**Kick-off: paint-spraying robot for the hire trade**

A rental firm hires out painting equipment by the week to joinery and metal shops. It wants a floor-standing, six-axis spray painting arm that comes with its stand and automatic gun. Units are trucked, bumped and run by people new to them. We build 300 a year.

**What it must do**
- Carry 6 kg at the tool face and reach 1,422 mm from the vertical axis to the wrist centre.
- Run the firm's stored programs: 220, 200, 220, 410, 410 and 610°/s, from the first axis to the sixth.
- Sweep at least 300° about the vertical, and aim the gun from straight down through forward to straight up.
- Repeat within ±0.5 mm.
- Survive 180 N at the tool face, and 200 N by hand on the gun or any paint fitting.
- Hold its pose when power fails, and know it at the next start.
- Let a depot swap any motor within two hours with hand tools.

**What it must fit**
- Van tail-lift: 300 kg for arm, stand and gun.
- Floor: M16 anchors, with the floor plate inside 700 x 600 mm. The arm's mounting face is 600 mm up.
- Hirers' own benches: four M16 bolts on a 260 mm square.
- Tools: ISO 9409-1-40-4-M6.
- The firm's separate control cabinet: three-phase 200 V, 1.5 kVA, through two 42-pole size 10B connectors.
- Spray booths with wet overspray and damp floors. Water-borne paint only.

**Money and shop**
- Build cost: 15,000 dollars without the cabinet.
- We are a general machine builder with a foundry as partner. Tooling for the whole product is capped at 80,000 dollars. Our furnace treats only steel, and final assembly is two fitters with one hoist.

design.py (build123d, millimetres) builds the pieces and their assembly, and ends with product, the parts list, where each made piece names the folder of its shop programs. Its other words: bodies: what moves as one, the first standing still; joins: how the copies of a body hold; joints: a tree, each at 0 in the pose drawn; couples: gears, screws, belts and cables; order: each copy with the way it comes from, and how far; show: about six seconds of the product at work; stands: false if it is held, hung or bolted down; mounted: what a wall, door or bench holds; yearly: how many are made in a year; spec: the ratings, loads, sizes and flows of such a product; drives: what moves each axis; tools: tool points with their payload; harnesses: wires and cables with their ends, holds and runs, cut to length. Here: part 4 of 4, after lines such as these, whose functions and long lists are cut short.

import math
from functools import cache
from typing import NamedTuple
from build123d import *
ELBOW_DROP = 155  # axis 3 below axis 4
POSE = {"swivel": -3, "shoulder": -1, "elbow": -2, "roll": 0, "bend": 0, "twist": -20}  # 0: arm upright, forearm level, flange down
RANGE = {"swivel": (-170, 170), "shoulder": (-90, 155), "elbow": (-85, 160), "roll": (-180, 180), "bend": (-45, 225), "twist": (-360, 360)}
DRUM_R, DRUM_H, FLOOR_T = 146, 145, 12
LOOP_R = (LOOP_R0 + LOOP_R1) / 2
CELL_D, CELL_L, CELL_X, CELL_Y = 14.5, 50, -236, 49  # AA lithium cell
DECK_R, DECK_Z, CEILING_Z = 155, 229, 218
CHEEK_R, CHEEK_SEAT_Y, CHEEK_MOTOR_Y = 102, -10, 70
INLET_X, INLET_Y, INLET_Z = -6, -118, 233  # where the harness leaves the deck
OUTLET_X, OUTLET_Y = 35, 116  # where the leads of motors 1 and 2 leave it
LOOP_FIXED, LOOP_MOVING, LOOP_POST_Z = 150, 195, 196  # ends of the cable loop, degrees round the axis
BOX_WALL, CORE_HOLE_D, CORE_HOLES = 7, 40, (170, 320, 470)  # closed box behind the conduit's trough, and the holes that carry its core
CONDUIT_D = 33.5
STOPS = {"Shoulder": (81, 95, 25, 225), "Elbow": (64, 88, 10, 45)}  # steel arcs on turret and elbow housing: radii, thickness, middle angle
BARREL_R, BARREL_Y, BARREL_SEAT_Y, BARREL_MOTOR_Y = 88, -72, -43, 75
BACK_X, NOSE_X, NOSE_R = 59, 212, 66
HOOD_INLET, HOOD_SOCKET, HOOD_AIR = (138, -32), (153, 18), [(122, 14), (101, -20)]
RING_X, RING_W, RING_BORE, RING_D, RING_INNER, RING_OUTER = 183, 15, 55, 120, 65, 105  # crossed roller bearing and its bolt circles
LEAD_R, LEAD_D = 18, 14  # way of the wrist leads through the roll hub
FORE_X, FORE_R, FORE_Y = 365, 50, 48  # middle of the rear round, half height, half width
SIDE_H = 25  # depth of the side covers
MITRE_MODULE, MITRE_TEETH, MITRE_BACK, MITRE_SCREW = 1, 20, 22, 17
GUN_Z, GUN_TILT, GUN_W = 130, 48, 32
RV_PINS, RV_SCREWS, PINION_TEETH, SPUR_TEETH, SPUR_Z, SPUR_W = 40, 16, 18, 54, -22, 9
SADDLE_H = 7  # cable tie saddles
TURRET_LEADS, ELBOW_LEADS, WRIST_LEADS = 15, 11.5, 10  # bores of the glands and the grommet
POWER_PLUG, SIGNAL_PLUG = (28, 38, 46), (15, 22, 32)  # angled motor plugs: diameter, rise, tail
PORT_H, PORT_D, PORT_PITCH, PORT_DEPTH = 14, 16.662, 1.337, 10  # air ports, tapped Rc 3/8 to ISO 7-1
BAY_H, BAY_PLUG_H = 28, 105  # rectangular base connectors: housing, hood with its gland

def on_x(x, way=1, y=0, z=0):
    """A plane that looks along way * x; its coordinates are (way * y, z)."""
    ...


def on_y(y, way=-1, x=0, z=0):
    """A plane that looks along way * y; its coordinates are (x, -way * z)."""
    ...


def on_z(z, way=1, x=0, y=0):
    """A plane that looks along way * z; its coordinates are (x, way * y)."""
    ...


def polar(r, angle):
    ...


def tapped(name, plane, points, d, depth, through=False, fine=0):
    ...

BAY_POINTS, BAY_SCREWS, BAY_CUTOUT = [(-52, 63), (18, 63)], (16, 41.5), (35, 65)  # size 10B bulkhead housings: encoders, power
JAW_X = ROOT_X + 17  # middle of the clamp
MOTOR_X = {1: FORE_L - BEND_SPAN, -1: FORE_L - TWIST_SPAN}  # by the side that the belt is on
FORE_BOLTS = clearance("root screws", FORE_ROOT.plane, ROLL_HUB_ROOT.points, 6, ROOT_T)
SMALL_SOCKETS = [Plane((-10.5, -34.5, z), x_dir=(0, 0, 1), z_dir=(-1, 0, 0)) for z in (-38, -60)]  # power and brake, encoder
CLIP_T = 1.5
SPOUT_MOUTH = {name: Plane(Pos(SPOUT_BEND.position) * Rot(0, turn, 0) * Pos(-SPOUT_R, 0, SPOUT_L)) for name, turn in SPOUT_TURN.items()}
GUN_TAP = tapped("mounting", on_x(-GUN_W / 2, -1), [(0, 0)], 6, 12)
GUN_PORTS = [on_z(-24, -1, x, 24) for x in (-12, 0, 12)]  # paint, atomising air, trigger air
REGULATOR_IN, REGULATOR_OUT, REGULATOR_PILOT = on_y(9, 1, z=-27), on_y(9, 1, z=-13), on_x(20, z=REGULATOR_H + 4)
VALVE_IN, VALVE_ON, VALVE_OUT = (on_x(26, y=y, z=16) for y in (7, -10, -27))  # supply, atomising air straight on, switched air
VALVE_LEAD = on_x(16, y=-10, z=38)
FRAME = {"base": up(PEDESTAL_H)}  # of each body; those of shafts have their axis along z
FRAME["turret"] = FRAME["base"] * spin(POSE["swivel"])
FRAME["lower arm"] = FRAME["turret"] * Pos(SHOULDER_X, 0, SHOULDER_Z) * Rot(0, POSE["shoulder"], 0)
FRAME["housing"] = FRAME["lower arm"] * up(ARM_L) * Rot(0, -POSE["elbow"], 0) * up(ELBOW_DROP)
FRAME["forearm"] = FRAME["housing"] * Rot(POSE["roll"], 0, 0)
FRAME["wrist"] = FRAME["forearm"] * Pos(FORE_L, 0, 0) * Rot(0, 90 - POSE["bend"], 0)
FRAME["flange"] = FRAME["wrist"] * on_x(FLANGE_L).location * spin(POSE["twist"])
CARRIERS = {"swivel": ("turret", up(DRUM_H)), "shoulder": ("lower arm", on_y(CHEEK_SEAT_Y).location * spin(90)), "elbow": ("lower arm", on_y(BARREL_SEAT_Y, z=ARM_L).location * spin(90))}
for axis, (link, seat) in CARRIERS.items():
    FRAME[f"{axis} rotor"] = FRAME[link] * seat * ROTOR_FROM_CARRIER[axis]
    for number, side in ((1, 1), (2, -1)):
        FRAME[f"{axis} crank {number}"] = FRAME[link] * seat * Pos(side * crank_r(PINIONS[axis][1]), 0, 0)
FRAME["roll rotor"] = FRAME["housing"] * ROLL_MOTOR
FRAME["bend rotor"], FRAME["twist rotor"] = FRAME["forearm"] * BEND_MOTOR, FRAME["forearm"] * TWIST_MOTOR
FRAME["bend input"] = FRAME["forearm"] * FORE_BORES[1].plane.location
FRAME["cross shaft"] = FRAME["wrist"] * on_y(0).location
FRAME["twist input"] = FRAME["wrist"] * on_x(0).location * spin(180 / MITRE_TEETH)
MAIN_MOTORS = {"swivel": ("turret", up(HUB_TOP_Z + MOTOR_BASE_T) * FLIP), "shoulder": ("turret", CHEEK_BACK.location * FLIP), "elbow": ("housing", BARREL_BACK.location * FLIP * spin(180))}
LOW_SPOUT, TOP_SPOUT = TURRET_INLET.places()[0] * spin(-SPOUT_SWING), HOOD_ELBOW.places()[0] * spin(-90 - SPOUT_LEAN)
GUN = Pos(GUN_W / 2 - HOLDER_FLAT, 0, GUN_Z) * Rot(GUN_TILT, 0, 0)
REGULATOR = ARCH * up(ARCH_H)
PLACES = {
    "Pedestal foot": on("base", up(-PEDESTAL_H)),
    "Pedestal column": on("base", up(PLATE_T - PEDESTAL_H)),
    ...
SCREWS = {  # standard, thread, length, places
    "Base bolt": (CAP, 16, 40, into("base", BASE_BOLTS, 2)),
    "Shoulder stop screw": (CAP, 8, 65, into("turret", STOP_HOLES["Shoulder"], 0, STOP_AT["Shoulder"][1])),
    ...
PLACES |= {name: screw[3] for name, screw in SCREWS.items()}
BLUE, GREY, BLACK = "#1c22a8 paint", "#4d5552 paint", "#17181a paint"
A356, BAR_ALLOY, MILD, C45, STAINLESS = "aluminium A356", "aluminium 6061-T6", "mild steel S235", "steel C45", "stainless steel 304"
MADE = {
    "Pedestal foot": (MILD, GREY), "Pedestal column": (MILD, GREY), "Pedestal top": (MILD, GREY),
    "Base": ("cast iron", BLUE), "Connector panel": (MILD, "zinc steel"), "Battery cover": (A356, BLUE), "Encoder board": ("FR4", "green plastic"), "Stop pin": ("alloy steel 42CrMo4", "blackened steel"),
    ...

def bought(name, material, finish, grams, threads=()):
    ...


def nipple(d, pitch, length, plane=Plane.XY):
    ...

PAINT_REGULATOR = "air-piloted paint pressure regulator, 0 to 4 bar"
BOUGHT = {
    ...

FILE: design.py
    "Encoder plug": bought("angled M12 signal plug, 8 poles, screened", "zinc", BLACK, 30, tapped("coupling nut", on_z(0, -1), [(0, 0)], 12, 9, fine=1).threads()),
    "User socket": bought("round panel socket M22, 17 poles, with cap", "aluminium", BLACK, 40, nipple(22, 1, -12)),
    "Air port": bought("bulkhead push-in fitting, tube 6 to Rc 3/8", "brass", BLUE, 35, nipple(14, 1, -8) + tapped("port", on_z(PORT_H), [(0, 0)], PORT_D, PORT_DEPTH, fine=PORT_PITCH).threads()),
    "Port plug": bought("taper screw plug DIN906 R 3/8, hexagon socket 8", "brass", BLUE, 12, nipple(PORT_D, PORT_PITCH, -8)),
    "Spray gun": bought("automatic air spray gun, nozzle 1.0, with push-in fittings", "brass", "chrome", 480, GUN_TAP.threads()),
    "Regulator body": bought(PAINT_REGULATOR, STAINLESS, "stainless steel", 430),
    "Regulator bonnet": bought(PAINT_REGULATOR, "aluminium", BLACK, 120),
    "Trigger valve": bought("3/2 solenoid air valve 24 V 3 W, on a base with a through supply port and push-in fittings", "aluminium", "#3a3b3c paint", 130),
}
PAINTED_SCREWS = ("Shoulder case screw", "Shoulder stop screw", "Elbow stop screw", "Shoulder output screw", "Elbow output screw", "Root screw", "Side cover screw", "Cap screw", "Hood screw", "Arm cover screw", "Battery cover screw")
PIECES = {name: {"folder": name.lower().replace(" ", "_"), "material": material, "finish": finish} for name, (material, finish) in MADE.items()} | BOUGHT
PIECES |= {name: {"bought": f"{standard} M{d}x{length}", "finish": BLUE if name in PAINTED_SCREWS else "blackened steel"} for name, (standard, d, length, _) in SCREWS.items()}
PIECES["Earth screw"]["finish"] = PIECES["Board screw"]["finish"] = "zinc steel"
COPIES = {f"{name}-{k + 1}": place for name, places in PLACES.items() for k, place in enumerate(places)}


# ================================================================ joints and drives
def point(body, *local):
    return [round(v, 3) for v in (FRAME[body] * Pos(*local)).position]


def heading(place, *local):
    return [round(v, 7) for v in (place * Pos(*local)).position - place.position]


def hinge(name, parent, body, axis=(0, 0, 1), at=(0, 0, 0)):
    travel = {"range": [end - POSE[name] for end in RANGE[name]]} if name in RANGE else {}
    return {"name": name, "type": "hinge", "on": parent, "moves": body, "at": point(body, *at), "axis": heading(FRAME[body], *axis)} | travel


JOINTS = [
    hinge("swivel", "base", "turret", at=(0, 0, DRUM_H + 11)),
    hinge("shoulder", "turret", "lower arm", (0, 1, 0), (0, CHEEK_SEAT_Y - 11, 0)),
    hinge("elbow", "lower arm", "housing", (0, -1, 0), (0, BARREL_SEAT_Y - 11, -ELBOW_DROP)),
    hinge("roll", "housing", "forearm", (1, 0, 0), (RING_X + RING_W / 2, 0, 0)),
    hinge("bend", "forearm", "wrist", (0, -1, 0)),
    hinge("twist", "wrist", "flange", at=(0, 0, -25)),
    *[hinge(f"{axis} rotor", link, f"{axis} rotor") for axis, (link, _) in MAIN_MOTORS.items()],
    *[hinge(f"{axis} crank {k}", link, f"{axis} crank {k}") for axis, (link, _) in CARRIERS.items() for k in (1, 2)],
    *[hinge(body, link, body) for link, body in (("housing", "roll rotor"), ("forearm", "bend rotor"), ("forearm", "bend input"), ("forearm", "twist rotor"))],
    *[hinge(body, "wrist", body, at=(0, 0, MITRE_BACK + 10)) for body in ("cross shaft", "twist input")],
]
COUPLES = [
    {"follows": "roll rotor", "drive": "roll", "ratio": -80, "between": ["Roll wave generator-1", "Roll flexspline-1"], "unit": True},
    {"follows": "bend input", "drive": "bend", "ratio": 80, "between": ["Bend wave generator-1", "Bend flexspline-1"], "unit": True},
    {"follows": "bend rotor", "drive": "bend input", "between": ["Pulley-1", "Pulley-2"], "belt": "Bend belt-1"},
    {"follows": "twist input", "drive": "twist", "ratio": -50, "between": ["Twist wave generator-1", "Twist flexspline-1"], "unit": True},
    {"follows": "cross shaft", "drive": "twist input", "ratio": -1, "between": ["Mitre gear-1", "Mitre gear-2"]},
    # The cross shaft lies on the bend axis, so the twist motor also turns with the bend, one to one; this couple leaves that share out
    {"follows": "twist rotor", "drive": "cross shaft", "between": ["Pulley-3", "Pulley-4"], "belt": "Twist belt-1"},
]
for axis, size, unit, output, overall in (("swivel", 40, 1, "carrier", 120), ("shoulder", 40, 2, "carrier", 121), ("elbow", 20, 1, "case", 121)):  # one turn more where the motor stands on the reducer's case
    gears = [f"Reducer {size} spur gear-{2 * unit - 1}", f"Reducer {size} spur gear-{2 * unit}"]
    way = -1 if axis == "swivel" else 1
    COUPLES += [{"follows": f"{axis} crank {k + 1}", "drive": axis, "ratio": way * RV_PINS, "between": [gear, f"Reducer {size} {output}-{unit}"], "unit": True} for k, gear in enumerate(gears)]
    COUPLES += [{"follows": f"{axis} rotor", "drive": f"{axis} crank 1", "ratio": -way * overall / RV_PINS, "between": [f"{axis.title()} pinion-1", gears[0]]}]
DRIVES = [  # the lesser of what motor and reducer give, at 80% efficiency in the cycloidal and 66% in the strain wave units
    {"joint": "swivel", "by": ["Motor 450 W-1", "Rotor 450 W-1"], "rated": 275, "peak": 850, "speed": 220, "brake": True},
    {"joint": "shoulder", "by": ["Motor 850 W-1", "Rotor 850 W-1"], "rated": 412, "peak": 1029, "speed": 200, "brake": True},
    {"joint": "elbow", "by": ["Motor 450 W-2", "Rotor 450 W-2"], "rated": 167, "peak": 412, "speed": 220, "brake": True},
    {"joint": "roll", "by": ["Motor 100 W-1", "Rotor 100 W-1"], "rated": 17, "peak": 43, "speed": 410, "brake": True},
    {"joint": "bend", "by": ["Motor 100 W-2", "Rotor 100 W-2"], "rated": 17, "peak": 43, "speed": 410, "brake": True},
    {"joint": "twist", "by": ["Motor 100 W-3", "Rotor 100 W-3"], "rated": 7, "peak": 23, "speed": 610, "brake": True, "with": "bend"},
]
# Screws and set screws of the drives take medium thread locker; the faces and screws that close a grease room, the motors' flanges,
# the connector panel and the covers' rims take liquid gasket. Neither is listed as a join
JOINS = [
    ["Pedestal column-1", "Pedestal foot-1", "weld"], ["Pedestal top-1", "Pedestal column-1", "weld"], ["Regulator bracket-1", "Equipment tray-1", "weld"],
    # Shaft seals are drawn as fitted, without their press allowance and the lip's squeeze
    ["Pinion seal-1", "Swivel hub-1", "press"], ["Pinion seal-2", "Turret-1", "press"], ["Pinion seal-3", "Elbow housing-1", "press"], ["Nose seal-1", "Elbow housing-1", "press"],
    ["Cheek bearing inner ring-1", "Trunnion-1", "press"],
    ["Cheek seal-1", "Bearing cap-1", "press"], ["Spindle seal-1", "Trunnion-1", "press"], ["Spindle seal-2", "Bearing sleeve-1", "press"], ["Swivel V-ring-1", "Base-1", "press"],
    ["Glide liner-1", "Base-1", "glue"], ["Stop pin-1", "Base-1", "press"], ["Stop buffer-1", "Stop pin-1", "glue"], *[[f"{joint} stop pad-{k}", f"{joint} stop-1", "glue"] for joint in STOPS for k in (1, 2)],
    *[[f"Core cap-{k + 1}", "Lower arm-1", "press"] for k in range(len(CORE_HOLES))],
    # The press fit keeps each dowel's direction, and two blind holes shut it in.
    ["Tool dowel-1", "Gun holder-1", "press"], ["Flange dowel-1", "Tool flange-1", "press"], ["Root dowel-1", "Roll hub-1", "press"],
    *[[f"Link dowel-{k}", seat, "press"] for k, seat in enumerate(["Swivel hub-1"] * 2 + ["Lower arm-1"] * 2, 1)],
    *[[f"Shaft bearing outer ring-{k}", seat, "glue"] for k, seat in enumerate(["Trunnion-1"] * 2 + ["Bearing sleeve-1"] * 2, 1)],  # retaining compound
    *[[f"Shaft bearing inner ring-{k}", shaft, "glue"] for k, shaft in enumerate(["Cross shaft-1"] * 2 + ["Twist shaft-1"] * 2, 1)],  # retaining compound
    *[[f"Blanking plug-{k}", "Elbow housing-1", "press"] for k in range(1, 5)],
    ["Lead grommet-1", "Roll hub-1", "press"], ["Backup battery-1", "Battery clip-1", "clamp"],
]


# ================================================================ order of assembly
def named(*names):
    """Copies by their names; a piece's name stands for all its copies."""
    return [copy for name in names for copy in ([f"{name}-{k + 1}" for k in range(len(PLACES[name]))] if name in PLACES else [name])]


def some(name, first, last):
    return [f"{name}-{k}" for k in range(first, last + 1)]


def put(*names, travel=40, way=(0, 0, 1)):
    """A step; the way is given in the first copy's own axes."""
    listed = named(*names)
    return {"put": listed, "from": heading(COPIES[listed[0]][1], *way), "travel": travel}


def drive_in(*names):
    return put(*names, travel=SCREWS[named(*names)[0].rpartition("-")[0]][2] + 30)


def group(name, steps, along, travel, way=(0, 0, 1)):
    return [{"group": name, "steps": steps}, put(along, travel=travel, way=way) | {"put": [f"@{name}"]}]


BACK = (0, 0, -1)


def cycloidal(axis, size, k):
    return [put(f"Reducer {size} case-{k}", f"Reducer {size} carrier-{k}", *some(f"Reducer {size} spur gear", 2 * k - 1, 2 * k), travel=110), drive_in(f"{axis} case screw")]


def main_motor(axis, watts, k, seal, *under):
    steps = [put(f"Motor {watts} W-{k}", f"Rotor {watts} W-{k}"), put(f"{axis} pinion"), put(f"Sealing ring-{seal}"), drive_in(f"{axis} pinion screw")]
    return [put(f"Pinion seal-{seal}", way=BACK), *under, *group(f"{axis.lower()} motor", steps, f"Motor {watts} W-{k}", 320, BACK), drive_in(f"{axis} motor screw")]


def stop(joint):
    steps = [put(f"{joint} stop"), put(f"{joint} stop pad-1"), put(f"{joint} stop pad-2")]
    return [*group(f"{joint.lower()} stop", steps, f"{joint} stop", 80), drive_in(f"{joint} stop screw")]


def bearing(k, way):
    return put(f"Shaft bearing outer ring-{k}", f"Shaft bearing inner ring-{k}", way=way)


def wrist_motor(axis, k):
    steps = [put(f"Motor plate-{k}"), put(f"Motor 100 W-{k + 1}", f"Rotor 100 W-{k + 1}", way=BACK), drive_in(*some("Wrist motor screw", 4 * k - 3, 4 * k)), put(f"Pulley-{2 * k - 1}"), drive_in(f"Set screw-{2 * k + 3}")]
    return [put(f"Pulley-{2 * k}"), put(f"Set screw-{2 * k + 4}", travel=15), *group(f"{axis.lower()} motor", steps, f"Motor plate-{k}", 110),
            {"put": [f"{axis} belt-1"], "in_place": "wound"},  # the endless belt is slipped over the pulleys while the plate is loose
            drive_in(*some("Motor plate screw", 4 * k - 3, 4 * k))]


HUB_STEPS = [put("Swivel hub"), drive_in("Grease way screw"), put("Link dowel-1"), put("Link dowel-2")]
ARM_STEPS = [put("Lower arm"), put("Link dowel-3", "Link dowel-4"), put("Core cap")]
TURRET_STEPS = [put("Turret"), *group("swivel hub", HUB_STEPS, "Swivel hub", 100, BACK), drive_in("Hub screw"), put("Grease plug-2"),
                put(*some("Tie saddle", 2, 4), travel=80), drive_in(*some("Saddle screw", 2, 4)), put("Turret conduit elbow"), put("Turret gland"), put("Tie saddle-6"), drive_in("Saddle screw-6")]
ROLL_MOTOR_STEPS = [put("Roll adapter"), put("Motor 100 W-1", "Rotor 100 W-1", way=BACK), drive_in("Roll motor screw")]
ROLL_DRIVE_STEPS = [put("Roll reducer case", "Roll flexspline", "Roll wave generator"), put("Roll shaft"), drive_in("Roll shaft screw"),
                    *group("roll motor", ROLL_MOTOR_STEPS, "Roll adapter", 40, BACK), put("Set screw-1")]
ELBOW_STEPS = [put("Elbow housing"), put(*some("Blanking plug", 1, 2)), put(*some("Blanking plug", 3, 4)),
               *cycloidal("Elbow", 20, 1), *stop("Elbow"), *main_motor("Elbow", 450, 2, 3), put("Grease plug-5"), put("Grease plug-6"), put("Elbow gland"), put("Tie saddle-5", travel=150), drive_in("Saddle screw-5"),
               put("Roll bearing outer ring", "Roll bearing inner ring"), drive_in("Roll bearing screw"), put("Nose seal", way=BACK), *group("roll hub", [put("Roll hub"), put("Lead grommet"), put("Root dowel")], "Roll hub", 40), drive_in("Roll hub screw"),
               *group("roll drive", ROLL_DRIVE_STEPS, "Roll shaft", 180, BACK), drive_in("Roll drive screw"), put("Roll clamp"), drive_in("Roll clamp screw")]
TRUNNION_STEPS = [put("Trunnion"), put("Spindle seal-1"), bearing(1, BACK), bearing(2, (0, 0, 1)), put("Cross shaft", travel=60), put("Mitre gear-1", way=BACK), drive_in("Set screw-2")]
TWIST_STEPS = [put("Bearing sleeve"), put("Spindle seal-2"), bearing(3, BACK), bearing(4, (0, 0, 1)), put("Twist shaft", travel=60), put("Mitre gear-2", way=BACK), drive_in("Set screw-3"),
               put("Twist reducer case", "Twist flexspline", "Twist wave generator"), drive_in("Set screw-4")]
FOREARM_STEPS = [put("Forearm"), put("Wrist body", travel=110), put("Bend reducer case", "Bend flexspline", "Bend wave generator", way=BACK), drive_in("Bend case screw"), drive_in("Bend output screw"),
                 *group("trunnion", TRUNNION_STEPS, "Trunnion", 60), drive_in("Trunnion screw"), *group("bearing cap", [put("Bearing cap"), put("Cheek seal")], "Bearing cap", 40),
                 drive_in("Bearing cap screw"), put("Cheek bearing inner ring", "Cheek bearing outer ring"),
                 *group("twist reducer", TWIST_STEPS, "Bearing sleeve", 60), put("Wrist nose"), drive_in("Twist case screw"), put("Grease plug-9"), put("Grease plug-10"),
                 *group("tool flange", [put("Tool flange"), put("Flange dowel")], "Tool flange", 40), drive_in("Flange screw"),
                 *wrist_motor("Bend", 1), *wrist_motor("Twist", 2)]
PANEL_STEPS = [put("Connector panel"), put("Base socket"), drive_in("Socket screw"), put("User socket-1"), put(*some("Air port", 1, 2)), put(*some("Port plug", 1, 2))]
HOOD_STEPS = [put("Cable hood"), put("Hood conduit elbow"), put("User socket-2"), put(*some("Air port", 3, 4)), put(*some("Port plug", 3, 4))]
ORDER = [
    put("Pedestal foot"), put("Pedestal column"), put("Pedestal top"),
    put("Base"), put("Base washer"), drive_in("Base bolt"), put("Grease plug-1"), put("Home mark-2"), drive_in(*some("Home mark screw", 3, 4)), put("Swivel V-ring"),
    put("Glide liner", travel=140), put("Stop pin"), put("Stop buffer"), put("Tie saddle-1", travel=150), drive_in("Saddle screw-1"), put("Earth lock washer"), drive_in("Earth screw"),
    *cycloidal("Swivel", 40, 1), *group("turret", TURRET_STEPS, "Turret", 100), drive_in("Swivel output screw"), *main_motor("Swivel", 450, 1, 1, put("Motor base", travel=320)),
    *cycloidal("Shoulder", 40, 2), *stop("Shoulder"), *main_motor("Shoulder", 850, 1, 2), put("Grease plug-3"), put("Grease plug-4"),
    *group("lower arm", ARM_STEPS, "Lower arm", 60, (0, -1, 0)), put("Shoulder clamp plate"), drive_in("Shoulder output screw"),
    *group("elbow", ELBOW_STEPS, "Elbow housing", 40, (0, 1, 0)), put("Elbow clamp plate"), drive_in("Elbow output screw"), put(*some("Grease plug", 7, 8)),
    put("Home mark-1"), drive_in(*some("Home mark screw", 1, 2)),
    *group("forearm", FOREARM_STEPS, "Forearm", 40, (1, 0, 0)),
    # The root screws are put in from the side, and driven along the forearm's flats.
    *[{"put": [screw], "path": [heading(FRAME["forearm"], 25, 0, 0), heading(FRAME["forearm"], 0, -u, v)]} for screw, (u, v) in zip(named("Root screw"), FORE_BOLTS.points)],
    put("Board spacer"), put("Encoder board", way=BACK), drive_in("Board screw"), put("Battery clip"), put("Backup battery", way=BACK, travel=60), drive_in("Clip screw-3"),
    put("Conduit clip", travel=80), drive_in(*some("Clip screw", 1, 2)), *[put(plug, travel=15) for plug in named("Power plug", "Encoder plug")],
    *group("hood", HOOD_STEPS, "Hood conduit elbow", 45), drive_in("Hood screw"), *group("panel", PANEL_STEPS, "Connector panel", 45), drive_in("Panel screw"),
    put("Rear cap", way=(-1, 0, 0), travel=130), drive_in("Cap screw"), put("Arm cover"), put("Tie saddle-7"), drive_in("Arm cover screw"),
    put("Side cover-1"), drive_in(*some("Side cover screw", 1, 6)), put("Side cover-2"), drive_in(*some("Side cover screw", 7, 12)),
    put("Battery cover"), drive_in("Battery cover screw"), put("Base plug"), *[put(lever, travel=9, way=(0, 1, 0)) for lever in named("Socket lever")],
    *group("tray", [put("Equipment tray"), put("Regulator bracket")], "Equipment tray", 40), drive_in("Tray screw"),
    put("Regulator body", "Regulator bonnet", travel=50), drive_in("Regulator screw"), put("Trigger valve"), drive_in("Valve screw"),
    *group("gun holder", [put("Gun holder"), put("Tool dowel")], "Gun holder", 40), drive_in("Tool screw"), put("Gun stem"), drive_in("Stem screw"), put("Spray gun", way=(1, 0, 0)), drive_in("Gun screw"),
]


# ================================================================ wiring
# The controller stands in a cabinet of its own (3 x 200 V, 1.5 kVA), with the main breaker and a fuse to each rail, and is left out. Its rails:
#   drives    six inverters of 200 V: 6.9 A (17 peak) to motor 2, 3.8 A (11) to motors 1 and 3, 0.9 A (2.8) to motors 4 to 6;
#             by the screened power cable, base socket 2, and a robot cable (motors 1 to 3) or sleeved wires (4 to 6) to each motor
#   brakes    24 V 3 A, one output an axis, 0.4 A to brakes 1 to 3 and 0.25 A to 4 to 6, the same way; unpowered, they hold
#   encoders  5 V 1 A and six serial pairs, by the encoder cable, base socket 1, the encoder board, and a screened cable to each;
#             the screens are earthed at the motors' frames, and at the base through the board's brass spacers
#   backup    3.6 V from the lithium cell, through the board's diodes, which bar charging, and 220 ohms, which hold a short to 16 mA; 0.2 mA
#   trigger   24 V 0.13 A from a controller output, by the lead in the paint bundle
# The emergency stops and the booth's door switch are wired to the cabinet: they drop the drives' contactors and the brake supply.
# The arm is not purged or explosion-protected, so it is for water-borne paint only.
ENCODER_NETS = [["+5V", "0V", "BAT", "0V", f"DATA{axis}+", f"DATA{axis}-", "FG"] for axis in range(1, 7)]  # FG: the screen's drain wire, from the motor's frame to the base
LINK_NETS = ["+5V", "0V", *[net for nets in ENCODER_NETS for net in nets[4:6]], "FG"]
ENCODER_COLOURS = ["red", "black", "orange", "grey", "blue", "white", "green"]
MOTOR_AMPS = {1: (3.8, 0.4), 2: (6.9, 0.4), 3: (3.8, 0.4), 4: (0.9, 0.25), 5: (0.9, 0.25), 6: (0.9, 0.25)}  # motor, brake
MOTOR_CABLES = {1: ("6x0.5 robot cable", 6.7), 2: ("6x1 robot cable", 8.3), 3: ("6x0.5 robot cable", 6.7)}
M23_PINS = (1, 2, 6, 3, 4, 5)  # U, V, W, PE and the brake at motors 1 to 3: the third contact of an M23 5 + PE insert leads, and earths the shell
TRUNK_D, PAINT_D, GUN_LINES_D = 24, 20, 13  # bundles


def spot(copy, plane):
    """A plane of a copy, in the product's frame."""
    return Plane(COPIES[copy][1] * plane.location)


def numbers(vector):
    return [round(v, 4) for v in vector]


def end(copy, by, plane, **more):
    face = spot(more.get("drawn", copy), plane)
    return {"on": copy, "by": by, "at": numbers(face.origin), "out": numbers(face.z_dir), "row": numbers(face.x_dir)} | more


def open_end(x, y, z, **more):
    return {"by": "open", "at": [x, y, z], "out": [1, 0, 0], "row": [0, 1, 0]} | more


def hold(kind, copy, plane):
    face = spot(copy, plane)
    return {kind: copy, "at": numbers(face.origin), "along": numbers(face.z_dir)}


def saddle(k, bundle):
    return hold("tie", f"Tie saddle-{k}", on_y(0, z=SADDLE_H + bundle / 2))


def breakout(body, at, along):
    return {"at": point(body, *at), "along": heading(FRAME[body], *along)}


def way(body, *points):
    return [point(body, *p) for p in points]


def round_swivel(body, r, z, *angles):
    return way(body, *[(*polar(r, a), z) for a in angles])


def hose(kind, d, start, finish, colour):
    return {"kind": f"{colour} {kind}", "d": d, "from": start, "to": finish}


def later(harness, step, *names):
    """These ends and holds are plugged or closed after another step than the harness is laid."""
    for name in names:
        (harness["ends"] | harness["holds"])[name]["after"] = step


def motor_cores(axis, skip, finish, far_skip):
    """Net, both pins, colour and amps; the axis's pins begin after those that are skipped."""
    motor, brake = MOTOR_AMPS[axis]
    cores = (("U", "red", motor), ("V", "white", motor), ("W", "blue", motor), ("PE", "green-yellow", 0), ("BRAKE_A", "brown", brake), ("BRAKE_B", "black", brake))
    far_pins = M23_PINS if axis <= 3 and finish == f"motor {axis}" else range(far_skip + 1, far_skip + 7)
    return [[f"{net}{axis}", str(skip + pin), str(far_pin), colour, amps] for pin, (far_pin, (net, colour, amps)) in enumerate(zip(far_pins, cores), 1)]


def motor_cable(axis, start, skip, finish, far_skip=0):
    kind, d = MOTOR_CABLES[axis]
    return {"kind": kind, "d": d, "from": start, "to": finish, "cores": motor_cores(axis, skip, finish, far_skip)}


def motor_wires(axis, start, skip, finish, far_skip=0):
    return [[net, f"{start}.{a}", f"{finish}.{b}", f"AWG24 {colour} PTFE flex", amps] for net, a, b, colour, amps in motor_cores(axis, skip, finish, far_skip)]


def encoder_cable(axis, start, skip, finish, far_skip=0):
    cores = [[net, str(skip + pin), str(far_skip + pin), colour, 0.1 * (net != "FG")] for pin, (net, colour) in enumerate(zip(ENCODER_NETS[axis - 1], ENCODER_COLOURS), 1)]
    return {"kind": "6x0.08 screened robot cable", "d": 4.3, "from": start, "to": finish, "cores": cores}


def motor_ends(axis):
    if axis > 3:
        return {f"{name} {axis}": end(f"Motor 100 W-{axis - 3}", plug, socket, fitted_in_place=True, keyed="numbered sleeves")
                for name, plug, socket in zip(("motor", "encoder"), ("Micro-Fit 2x3", "DF11 2x4"), SMALL_SOCKETS)}
    motor = DRIVES[axis - 1]["by"][0]
    return {f"motor {axis}": end(motor, "M23 6", on_x(POWER_PLUG[2], z=POWER_PLUG[1]), drawn=f"Power plug-{axis}", fitted_in_place=True),
            f"encoder {axis}": end(motor, "M12 8", on_x(SIGNAL_PLUG[2], z=SIGNAL_PLUG[1]), drawn=f"Encoder plug-{axis}", fitted_in_place=True, keyed="numbered sleeves")}


def hood_pairs(side, other):
    """One half of each of the two plug pairs under the hood, at which the elbow comes off the arm."""
    return {name: {"by": plug, "body": "housing", "at": point("housing", x, -56, z), "out": heading(FRAME["housing"], 0, side, 0), "row": heading(FRAME["housing"], 1, 0, 0),
                   "mates": f"{other}.{name}", "fitted_in_place": True}
            for name, plug, x, z in (("motors 3-6", "Micro-Fit 2x12", 134, -40), ("encoders 3-6", "DF11 2x14", 134, -26))}


LOOP_LOW, LOOP_HIGH = FLOOR_T + SADDLE_H + TRUNK_D / 2, LOOP_POST_Z - SADDLE_H - TRUNK_D / 2
# The trunk is tied into the turret on the bench and led into the base as the turret is lowered; the rest of it is fixed and plugged last.
ARM_HARNESS = {
    "name": "Arm", "after": "Saddle screw-6",
    "ends": {
        "power": end("Connector panel-1", "heavy-duty 42", on_z(-10, -1), drawn="Base socket-2", amps=10, fitted_in_place=True),
        "earth": end("Earth screw-1", "ring M4", on_x(0), row=[0, 0, 1]),
        "user in": end("Connector panel-1", "M23 17", on_z(-12, -1), drawn="User socket-1", fitted_in_place=True),
        "user out": end("Cable hood-1", "M23 17", on_z(-12, -1), drawn="User socket-2", fitted_in_place=True),
        **{f"air {k}": end(f"Air port-{k}", "fitting", on_z(-16, -1)) for k in range(1, 5)},
        **{f"J{k}": {"board": "Encoder board-1", "ref": f"J{k}", "keyed": "numbered sleeves"} for k in range(1, 7)},
        **motor_ends(1), **motor_ends(2), **hood_pairs(-1, "Upper arm"),
    },

    "holds": {
        "board": breakout("base", (-200, -34, 80), (1, 0, -0.6)),
        "box": breakout("base", (-150, -10, 50), (1, 0.8, -0.3)),
        "floor": saddle(1, TRUNK_D),
        "post": saddle(2, TRUNK_D),
        "deck": breakout("turret", (*polar(LOOP_R, 222), LOOP_HIGH), (*polar(1, 312), 0)),
        "ceiling 1": saddle(3, TURRET_LEADS),
        "ceiling 2": saddle(4, TURRET_LEADS),
        "turret gland": hold("by", "Turret gland-1", on_z(6)),
        "motors": breakout("turret", (OUTLET_X, OUTLET_Y, 285), (0, 0, 1)),
        "turret elbow": hold("by", "Turret conduit elbow-1", SPOUT_MOUTH["Turret"].offset(-8)),
        **{f"clip {k}": hold("by", f"Conduit clip-{k}", on_y(0, z=CONDUIT_D / 2 + CLIP_T)) for k in (1, 2)},
        "hood elbow": hold("by", "Hood conduit elbow-1", SPOUT_MOUTH["Hood"].offset(-8)),
        "hood": breakout("housing", (HOOD_INLET[0], -100, HOOD_INLET[1]), (0, 1, 0)),
    },
    "runs": [
        *[[f"J{k}", 68, "board"] for k in range(1, 7)],
        ["board", 70, "box"], ["power", 107, "box"], ["user in", 130, "box"], ["air 1", 120, "box"], ["air 2", 120, "box"], ["earth", 80, "box"],
        # a rolling loop round the swivel reducer, which leans on the glide liner
        ["box", 90, "floor"],
        {"via": ["floor", 730, *round_swivel("base", LOOP_R, LOOP_LOW, 120, 80, 42), *round_swivel("base", LOOP_R, (LOOP_LOW + LOOP_HIGH) / 2, 5),
                 *round_swivel("base", LOOP_R, LOOP_HIGH, 42, 80, 120, 160), "post"], "cover": "sleeve"},
        ["post", 56, "deck"],
        {"via": ["deck", 240, *round_swivel("turret", LOOP_R + 12, LOOP_HIGH - 2, 260), *round_swivel("turret", LOOP_R + 10, CEILING_Z - 24, 295), "ceiling 1"], "cover": "ties"},
        ["ceiling 1", 135, *round_swivel("turret", LOOP_R + 8, CEILING_Z - 14, 355), "ceiling 2", 145, *way("turret", (OUTLET_X + 22, OUTLET_Y - 10, CEILING_Z - 28)), "turret gland"],
        {"via": ["turret gland", 46, "motors"], "cover": "sleeve"},
        ["motor 1", 165, "motors", 135, "motor 2"], ["encoder 1", 170, "motors", 165, "encoder 2"],
        {"via": ["deck", 180, *way("turret", (INLET_X, INLET_Y, CEILING_Z)), "turret elbow"], "cover": "sleeve"},
        # in front of the shoulder, under the arm's cover, and in front of the elbow
        {"via": ["turret elbow", 560, *way("turret", (140, -180, 315), (200, -195, 400), (208, -175, 500)), "clip 1", 90,
                 "clip 2", 492, *way("lower arm", (20, -190, 500), (35, -215, 610)), "hood elbow"], "cover": "conduit 25"},
        ["hood elbow", 75, "hood", 65, "user out"],
        ["hood", 105, *way("housing", (130, -70, -8)), "air 3"], ["hood", 120, *way("housing", (108, -56, -26)), "air 4"],
        ["motors 3-6", 39, "hood", 41, "encoders 3-6"],
    ],
    "wires": [
        *[wire for axis in (4, 5, 6) for wire in motor_wires(axis, "power", 6 * (axis - 1), "motors 3-6", 6 * (axis - 3))],
        *[[f"USER{pin}", f"user in.{pin}", f"user out.{pin}", "AWG24 grey PTFE flex", 0.5] for pin in range(1, 17)],
        ["PE", "power.PE", "earth.1", "AWG16 green-yellow PTFE", 0],
        ["USER_PE", "user in.17", "user out.17", "AWG24 green-yellow PTFE flex", 0],
    ],
    "cables": [
        motor_cable(1, "power", 0, "motor 1"), motor_cable(2, "power", 6, "motor 2"), motor_cable(3, "power", 12, "motors 3-6"),
        *[encoder_cable(axis, f"J{axis}", 0, f"encoder {axis}") for axis in (1, 2)],
        *[encoder_cable(axis, f"J{axis}", 0, "encoders 3-6", 7 * (axis - 3)) for axis in (3, 4, 5, 6)],
        hose("PU hose 6x4", 6, "air 1", "air 3", "red"), hose("PU hose 6x4", 6, "air 2", "air 4", "blue"),
    ],
}
later(ARM_HARNESS, "Encoder plug-3", "floor", "clip 1", "clip 2", "earth", *[f"J{k}" for k in range(1, 7)], *motor_ends(1), *motor_ends(2), "motors 3-6", "encoders 3-6")
# This one is laid in the elbow housing on the bench; its wrist leads are drawn through the forearm's neck as that goes on.
UPPER_HARNESS = {
    "name": "Upper arm", "after": "Roll clamp screw-4",
    "ends": hood_pairs(1, "Arm") | motor_ends(3) | motor_ends(4) | motor_ends(5) | motor_ends(6),
    "holds": {
        "web": breakout("housing", (124, -8, -42), (-0.4, 1, -0.1)),
        "elbow gland": hold("by", "Elbow gland-1", on_z(6)),
        "elbow motor": breakout("housing", (88, 135, -52), (0, 1, -1)),
        "chamber": saddle(5, WRIST_LEADS),
        "grommet": hold("by", "Lead grommet-1", on_z(-5)),
        "neck": breakout("forearm", (310, 0, -8), (1, 0, 0)),
    },
    "runs": [
        ["motors 3-6", 42, "web", 49, "encoders 3-6"], ["web", 94, "elbow gland"],
        {"via": ["elbow gland", 70, "elbow motor"], "cover": "sleeve"}, ["motor 3", 65, "elbow motor", 95, "encoder 3"],
        *[[f"{name}s 3-6", length, *way("housing", (100, -22, -41), (BACK_X, -30, -41)), f"{name} 4"] for name, length in (("motor", 160), ("encoder", 190))],
        # a loose turn round the roll shaft
        {"via": ["web", 69, "chamber", 260, *way("housing", (104, 20, 36), (100, -34, 28), (128, -38, -8)), "grommet"], "cover": "sleeve"},
        ["grommet", 120, *way("forearm", (JAW_X, 0, -LEAD_R)), "neck"],
        *[["neck", length, *way("forearm", (MOTOR_X[-1], y, 36)), f"{name} 5"] for name, y, length in (("motor", 8, 185), ("encoder", -8, 195))],
        ["motor 6", 78, "neck", 80, "encoder 6"],
    ],
    "wires": [wire for axis in (4, 5, 6) for wire in motor_wires(axis, "motors 3-6", 6 * (axis - 3), f"motor {axis}")],
    "cables": [motor_cable(3, "motors 3-6", 0, "motor 3"), *[encoder_cable(axis, "encoders 3-6", 7 * (axis - 3), f"encoder {axis}") for axis in (3, 4, 5, 6)]],
}
later(UPPER_HARNESS, "Encoder plug-3", *UPPER_HARNESS["ends"])
LINK_HARNESS = {
    "name": "Encoder link", "after": "Encoder plug-3",
    "ends": {"socket": end("Connector panel-1", "heavy-duty 42", on_z(-10, -1, y=-15), drawn="Base socket-1", amps=10), "J7": {"board": "Encoder board-1", "ref": "J7"}},
    "runs": [{"via": ["socket", 145, "J7"], "cover": "twisted"}],
    "wires": [[net, f"socket.{pin}", f"J7.{pin}", f"AWG24 {colour} PTFE", 0.6 if pin < 3 else 0.05] for pin, (net, colour) in enumerate(zip(LINK_NETS, ENCODER_COLOURS[:2] + 6 * ENCODER_COLOURS[4:6] + ENCODER_COLOURS[6:]), 1)],
}
CELL_HARNESS = {
    "name": "Battery lead", "after": "Encoder plug-3",
    "ends": {"cell": end("Backup battery-1", "lead", on_z(CELL_L), pitch=2), "J8": {"board": "Encoder board-1", "ref": "J8"}},
    "runs": [["cell", 50, "J8"]],
    "wires": [["CELL", "cell.1", "J8.1", "AWG26 red", 0.01], ["0V", "cell.2", "J8.2", "AWG26 black", 0.01]],
}
CABINET_CABLES = [
    {"name": f"{name} cable", "ends": {"plug": end(f"Base socket-{k}", "heavy-duty 42", on_z(BAY_PLUG_H, y=-13), drawn=f"Base plug-{k}", amps=10, keyed="coding pins"), "cabinet": open_end(-850, -u, d / 2)},
     "runs": [["plug", 880, "cabinet"]], "cables": [{"kind": kind, "d": d, "from": "plug", "to": "cabinet", "amps": amps}]}
    for k, ((u, _), (name, kind, d, amps)) in enumerate(zip(BAY_POINTS, (("Encoder", "14x0.5 screened cable", 16, 0.6), ("Power", "37x1.5 screened cable", 25, 6.9))), 1)]
PAINT_HARNESS = {
    "name": "Paint supply",
    "ends": {"booth": open_end(-850, -60, PAINT_D / 2), "paint": end("Regulator body-1", "fitting", REGULATOR_IN), "pilot": end("Regulator bonnet-1", "fitting", REGULATOR_PILOT),
             "air": end("Trigger valve-1", "fitting", VALVE_IN), "coil": end("Trigger valve-1", "lead", VALVE_LEAD, pitch=2)},
    "holds": {
        "plug": hold("tie", "Base plug-2", on_z(76, x=16 + PAINT_D / 2 + 3, y=-13).rotated((15, -12, 0))),
        "turret": saddle(6, PAINT_D),
        "arm": saddle(7, PAINT_D),
        "hood": {"by": "tape", "on": "Hood conduit elbow-1"} | breakout("housing", (TOP_SPOUT * SPOUT_MOUTH["Hood"].location * Pos(*polar(20 + PAINT_D / 2, 150), -6)).position, (1, 0.5, 0.6)),
        "top": breakout("housing", (290, 10, 118), (-1, 0.3, -0.4)),
    },
    "runs": [
        {"via": ["booth", 895, "plug", 800, *way("base", (-300, -150, 130), (-290, -200, 290), (-245, -150, 385), (-165, -55, 375)),
                 "turret", 730, *way("turret", (27, -170, 273), (120, -210, 245), (220, -220, 310), (222, -210, 418)),
                 "arm", 660, *way("lower arm", (-46, -205, 260), (-90, -205, 420), (-72, -225, 530), (20, -255, 620)),
                 "hood", 560, *way("housing", (265, -175, -5), (385, -130, 110), (372, -45, 165)), "top"], "cover": "white spiral"},
        ["top", 180, "pilot"], ["top", 112, "air"], ["top", 120, "coil"],
        ["top", 620, *way("housing", (150, 110, 80), (0, 140, 60), (-70, 90, 75), (20, 55, 115)), "paint"],
    ],
    "cables": [hose("PTFE hose 8x6", 8, "booth", "paint", "white"), hose("PU hose 8x5", 8, "booth", "pilot", "white"), hose("PU hose 8x5", 8, "booth", "air", "white"),
               {"kind": "grey 2x0.5 robot cable", "d": 5, "from": "booth", "to": "coil", "cores": [["TRIGGER", "1", "1", "red", 0.13], ["TRIGGER_0V", "2", "2", "black", 0.13]]}],
}
GUN_HARNESS = {
    "name": "Gun lines",
    "ends": {"paint": end("Regulator body-1", "fitting", REGULATOR_OUT), "air": end("Trigger valve-1", "fitting", VALVE_ON), "trigger": end("Trigger valve-1", "fitting", VALVE_OUT),
             **{f"gun {name}": end("Spray gun-1", "fitting", port) for name, port in zip(("paint", "air", "trigger"), GUN_PORTS)}},
    "holds": {
        "top": breakout("housing", (265, -25, 92), (1, -0.2, 0)),
        "forearm": {"by": "tape", "on": "Side cover-2"} | breakout("forearm", (520, -FORE_Y - SIDE_H - GUN_LINES_D / 2, 2), (1, 0, -0.3)),
        "gun": breakout("flange", tuple((GUN * Pos(0, 24, -75)).position), heading(GUN, 0, 0, 1)),
    },
    "runs": [
        ["paint", 225, *way("housing", (150, 55, 118)), "top"], ["air", 85, "top"], ["trigger", 85, "top"],
        {"via": ["top", 420, *way("forearm", (335, -130, 15), (425, -155, -12)), "forearm"], "cover": "white spiral"},
        # The loop reaches over the wrist's whole range; for a long life, programs keep the twist within half a turn each way.
        ["forearm", 735, *way("forearm", (760, -90, -82), (850, -80, -200), (800, -50, -254), (723, -30, -215)), "gun"],
        *[["gun", length, f"gun {name}"] for name, length in (("paint", 55), ("air", 52), ("trigger", 55))],
    ],
    "cables": [hose("PTFE hose 6x4", 6, "paint", "gun paint", "white"), hose("PU hose 6x4", 6, "air", "gun air", "white"), hose("PU hose 4x2.5", 4, "trigger", "gun trigger", "blue")],
}
HARNESSES = [ARM_HARNESS, UPPER_HARNESS, LINK_HARNESS, CELL_HARNESS, *CABINET_CABLES, PAINT_HARNESS, GUN_HARNESS]

product = {
    "name": "Six-axis spray painting arm",
    "yearly": 300,
    "pieces": PIECES,
    "bodies": {body: [copy for copy, (carrier, _) in COPIES.items() if carrier == body] for body in FRAME},
    "joins": JOINS,
    "joints": JOINTS,
    "couples": COUPLES,
    "drives": DRIVES,
    "tools": [{"on": "Tool flange-1", "at": point("flange", 0, 0, 0), "payload_kg": 6}],
    "harnesses": HARNESSES,
    "order": ORDER,
    "stands": False,  # anchored to the floor
    "mounted": ["Pedestal foot-1"],
    "show": [
        {"move": {"swivel": -30, "shoulder": 22, "elbow": 8, "roll": 20, "bend": 70, "twist": 20}, "seconds": 1.3},
        {"move": {"swivel": 35, "roll": -20}, "seconds": 1.4},
        {"move": {"shoulder": 38, "elbow": -4, "bend": 140, "twist": 65}, "seconds": 0.8},
        {"move": {"swivel": -30, "roll": 20}, "seconds": 1.4},
        {"move": {axis: 0 for axis in POSE}, "seconds": 1.3},
    ],
    "spec": {
        "grams": 248000,  # the arm's 130 kg, with an estimated 115 kg of pedestal and 3 kg of paint equipment
        "volts": 200,
        "loads": [  # the payload at 3 g, and a hand's full force on gun and regulator
            {"on": "Tool flange-1", "newtons": 180, "way": [0, 0, -1], "at": point("flange", 0, 0, 0)},
            {"on": "Spray gun-1", "newtons": 200, "way": heading(FRAME["flange"], 1, 0, 0), "at": point("flange", 0, 0, GUN_Z)},
            {"on": "Regulator body-1", "newtons": 200, "way": [1, 0, 0], "at": point("housing", *REGULATOR.position)},
        ],
    },
}
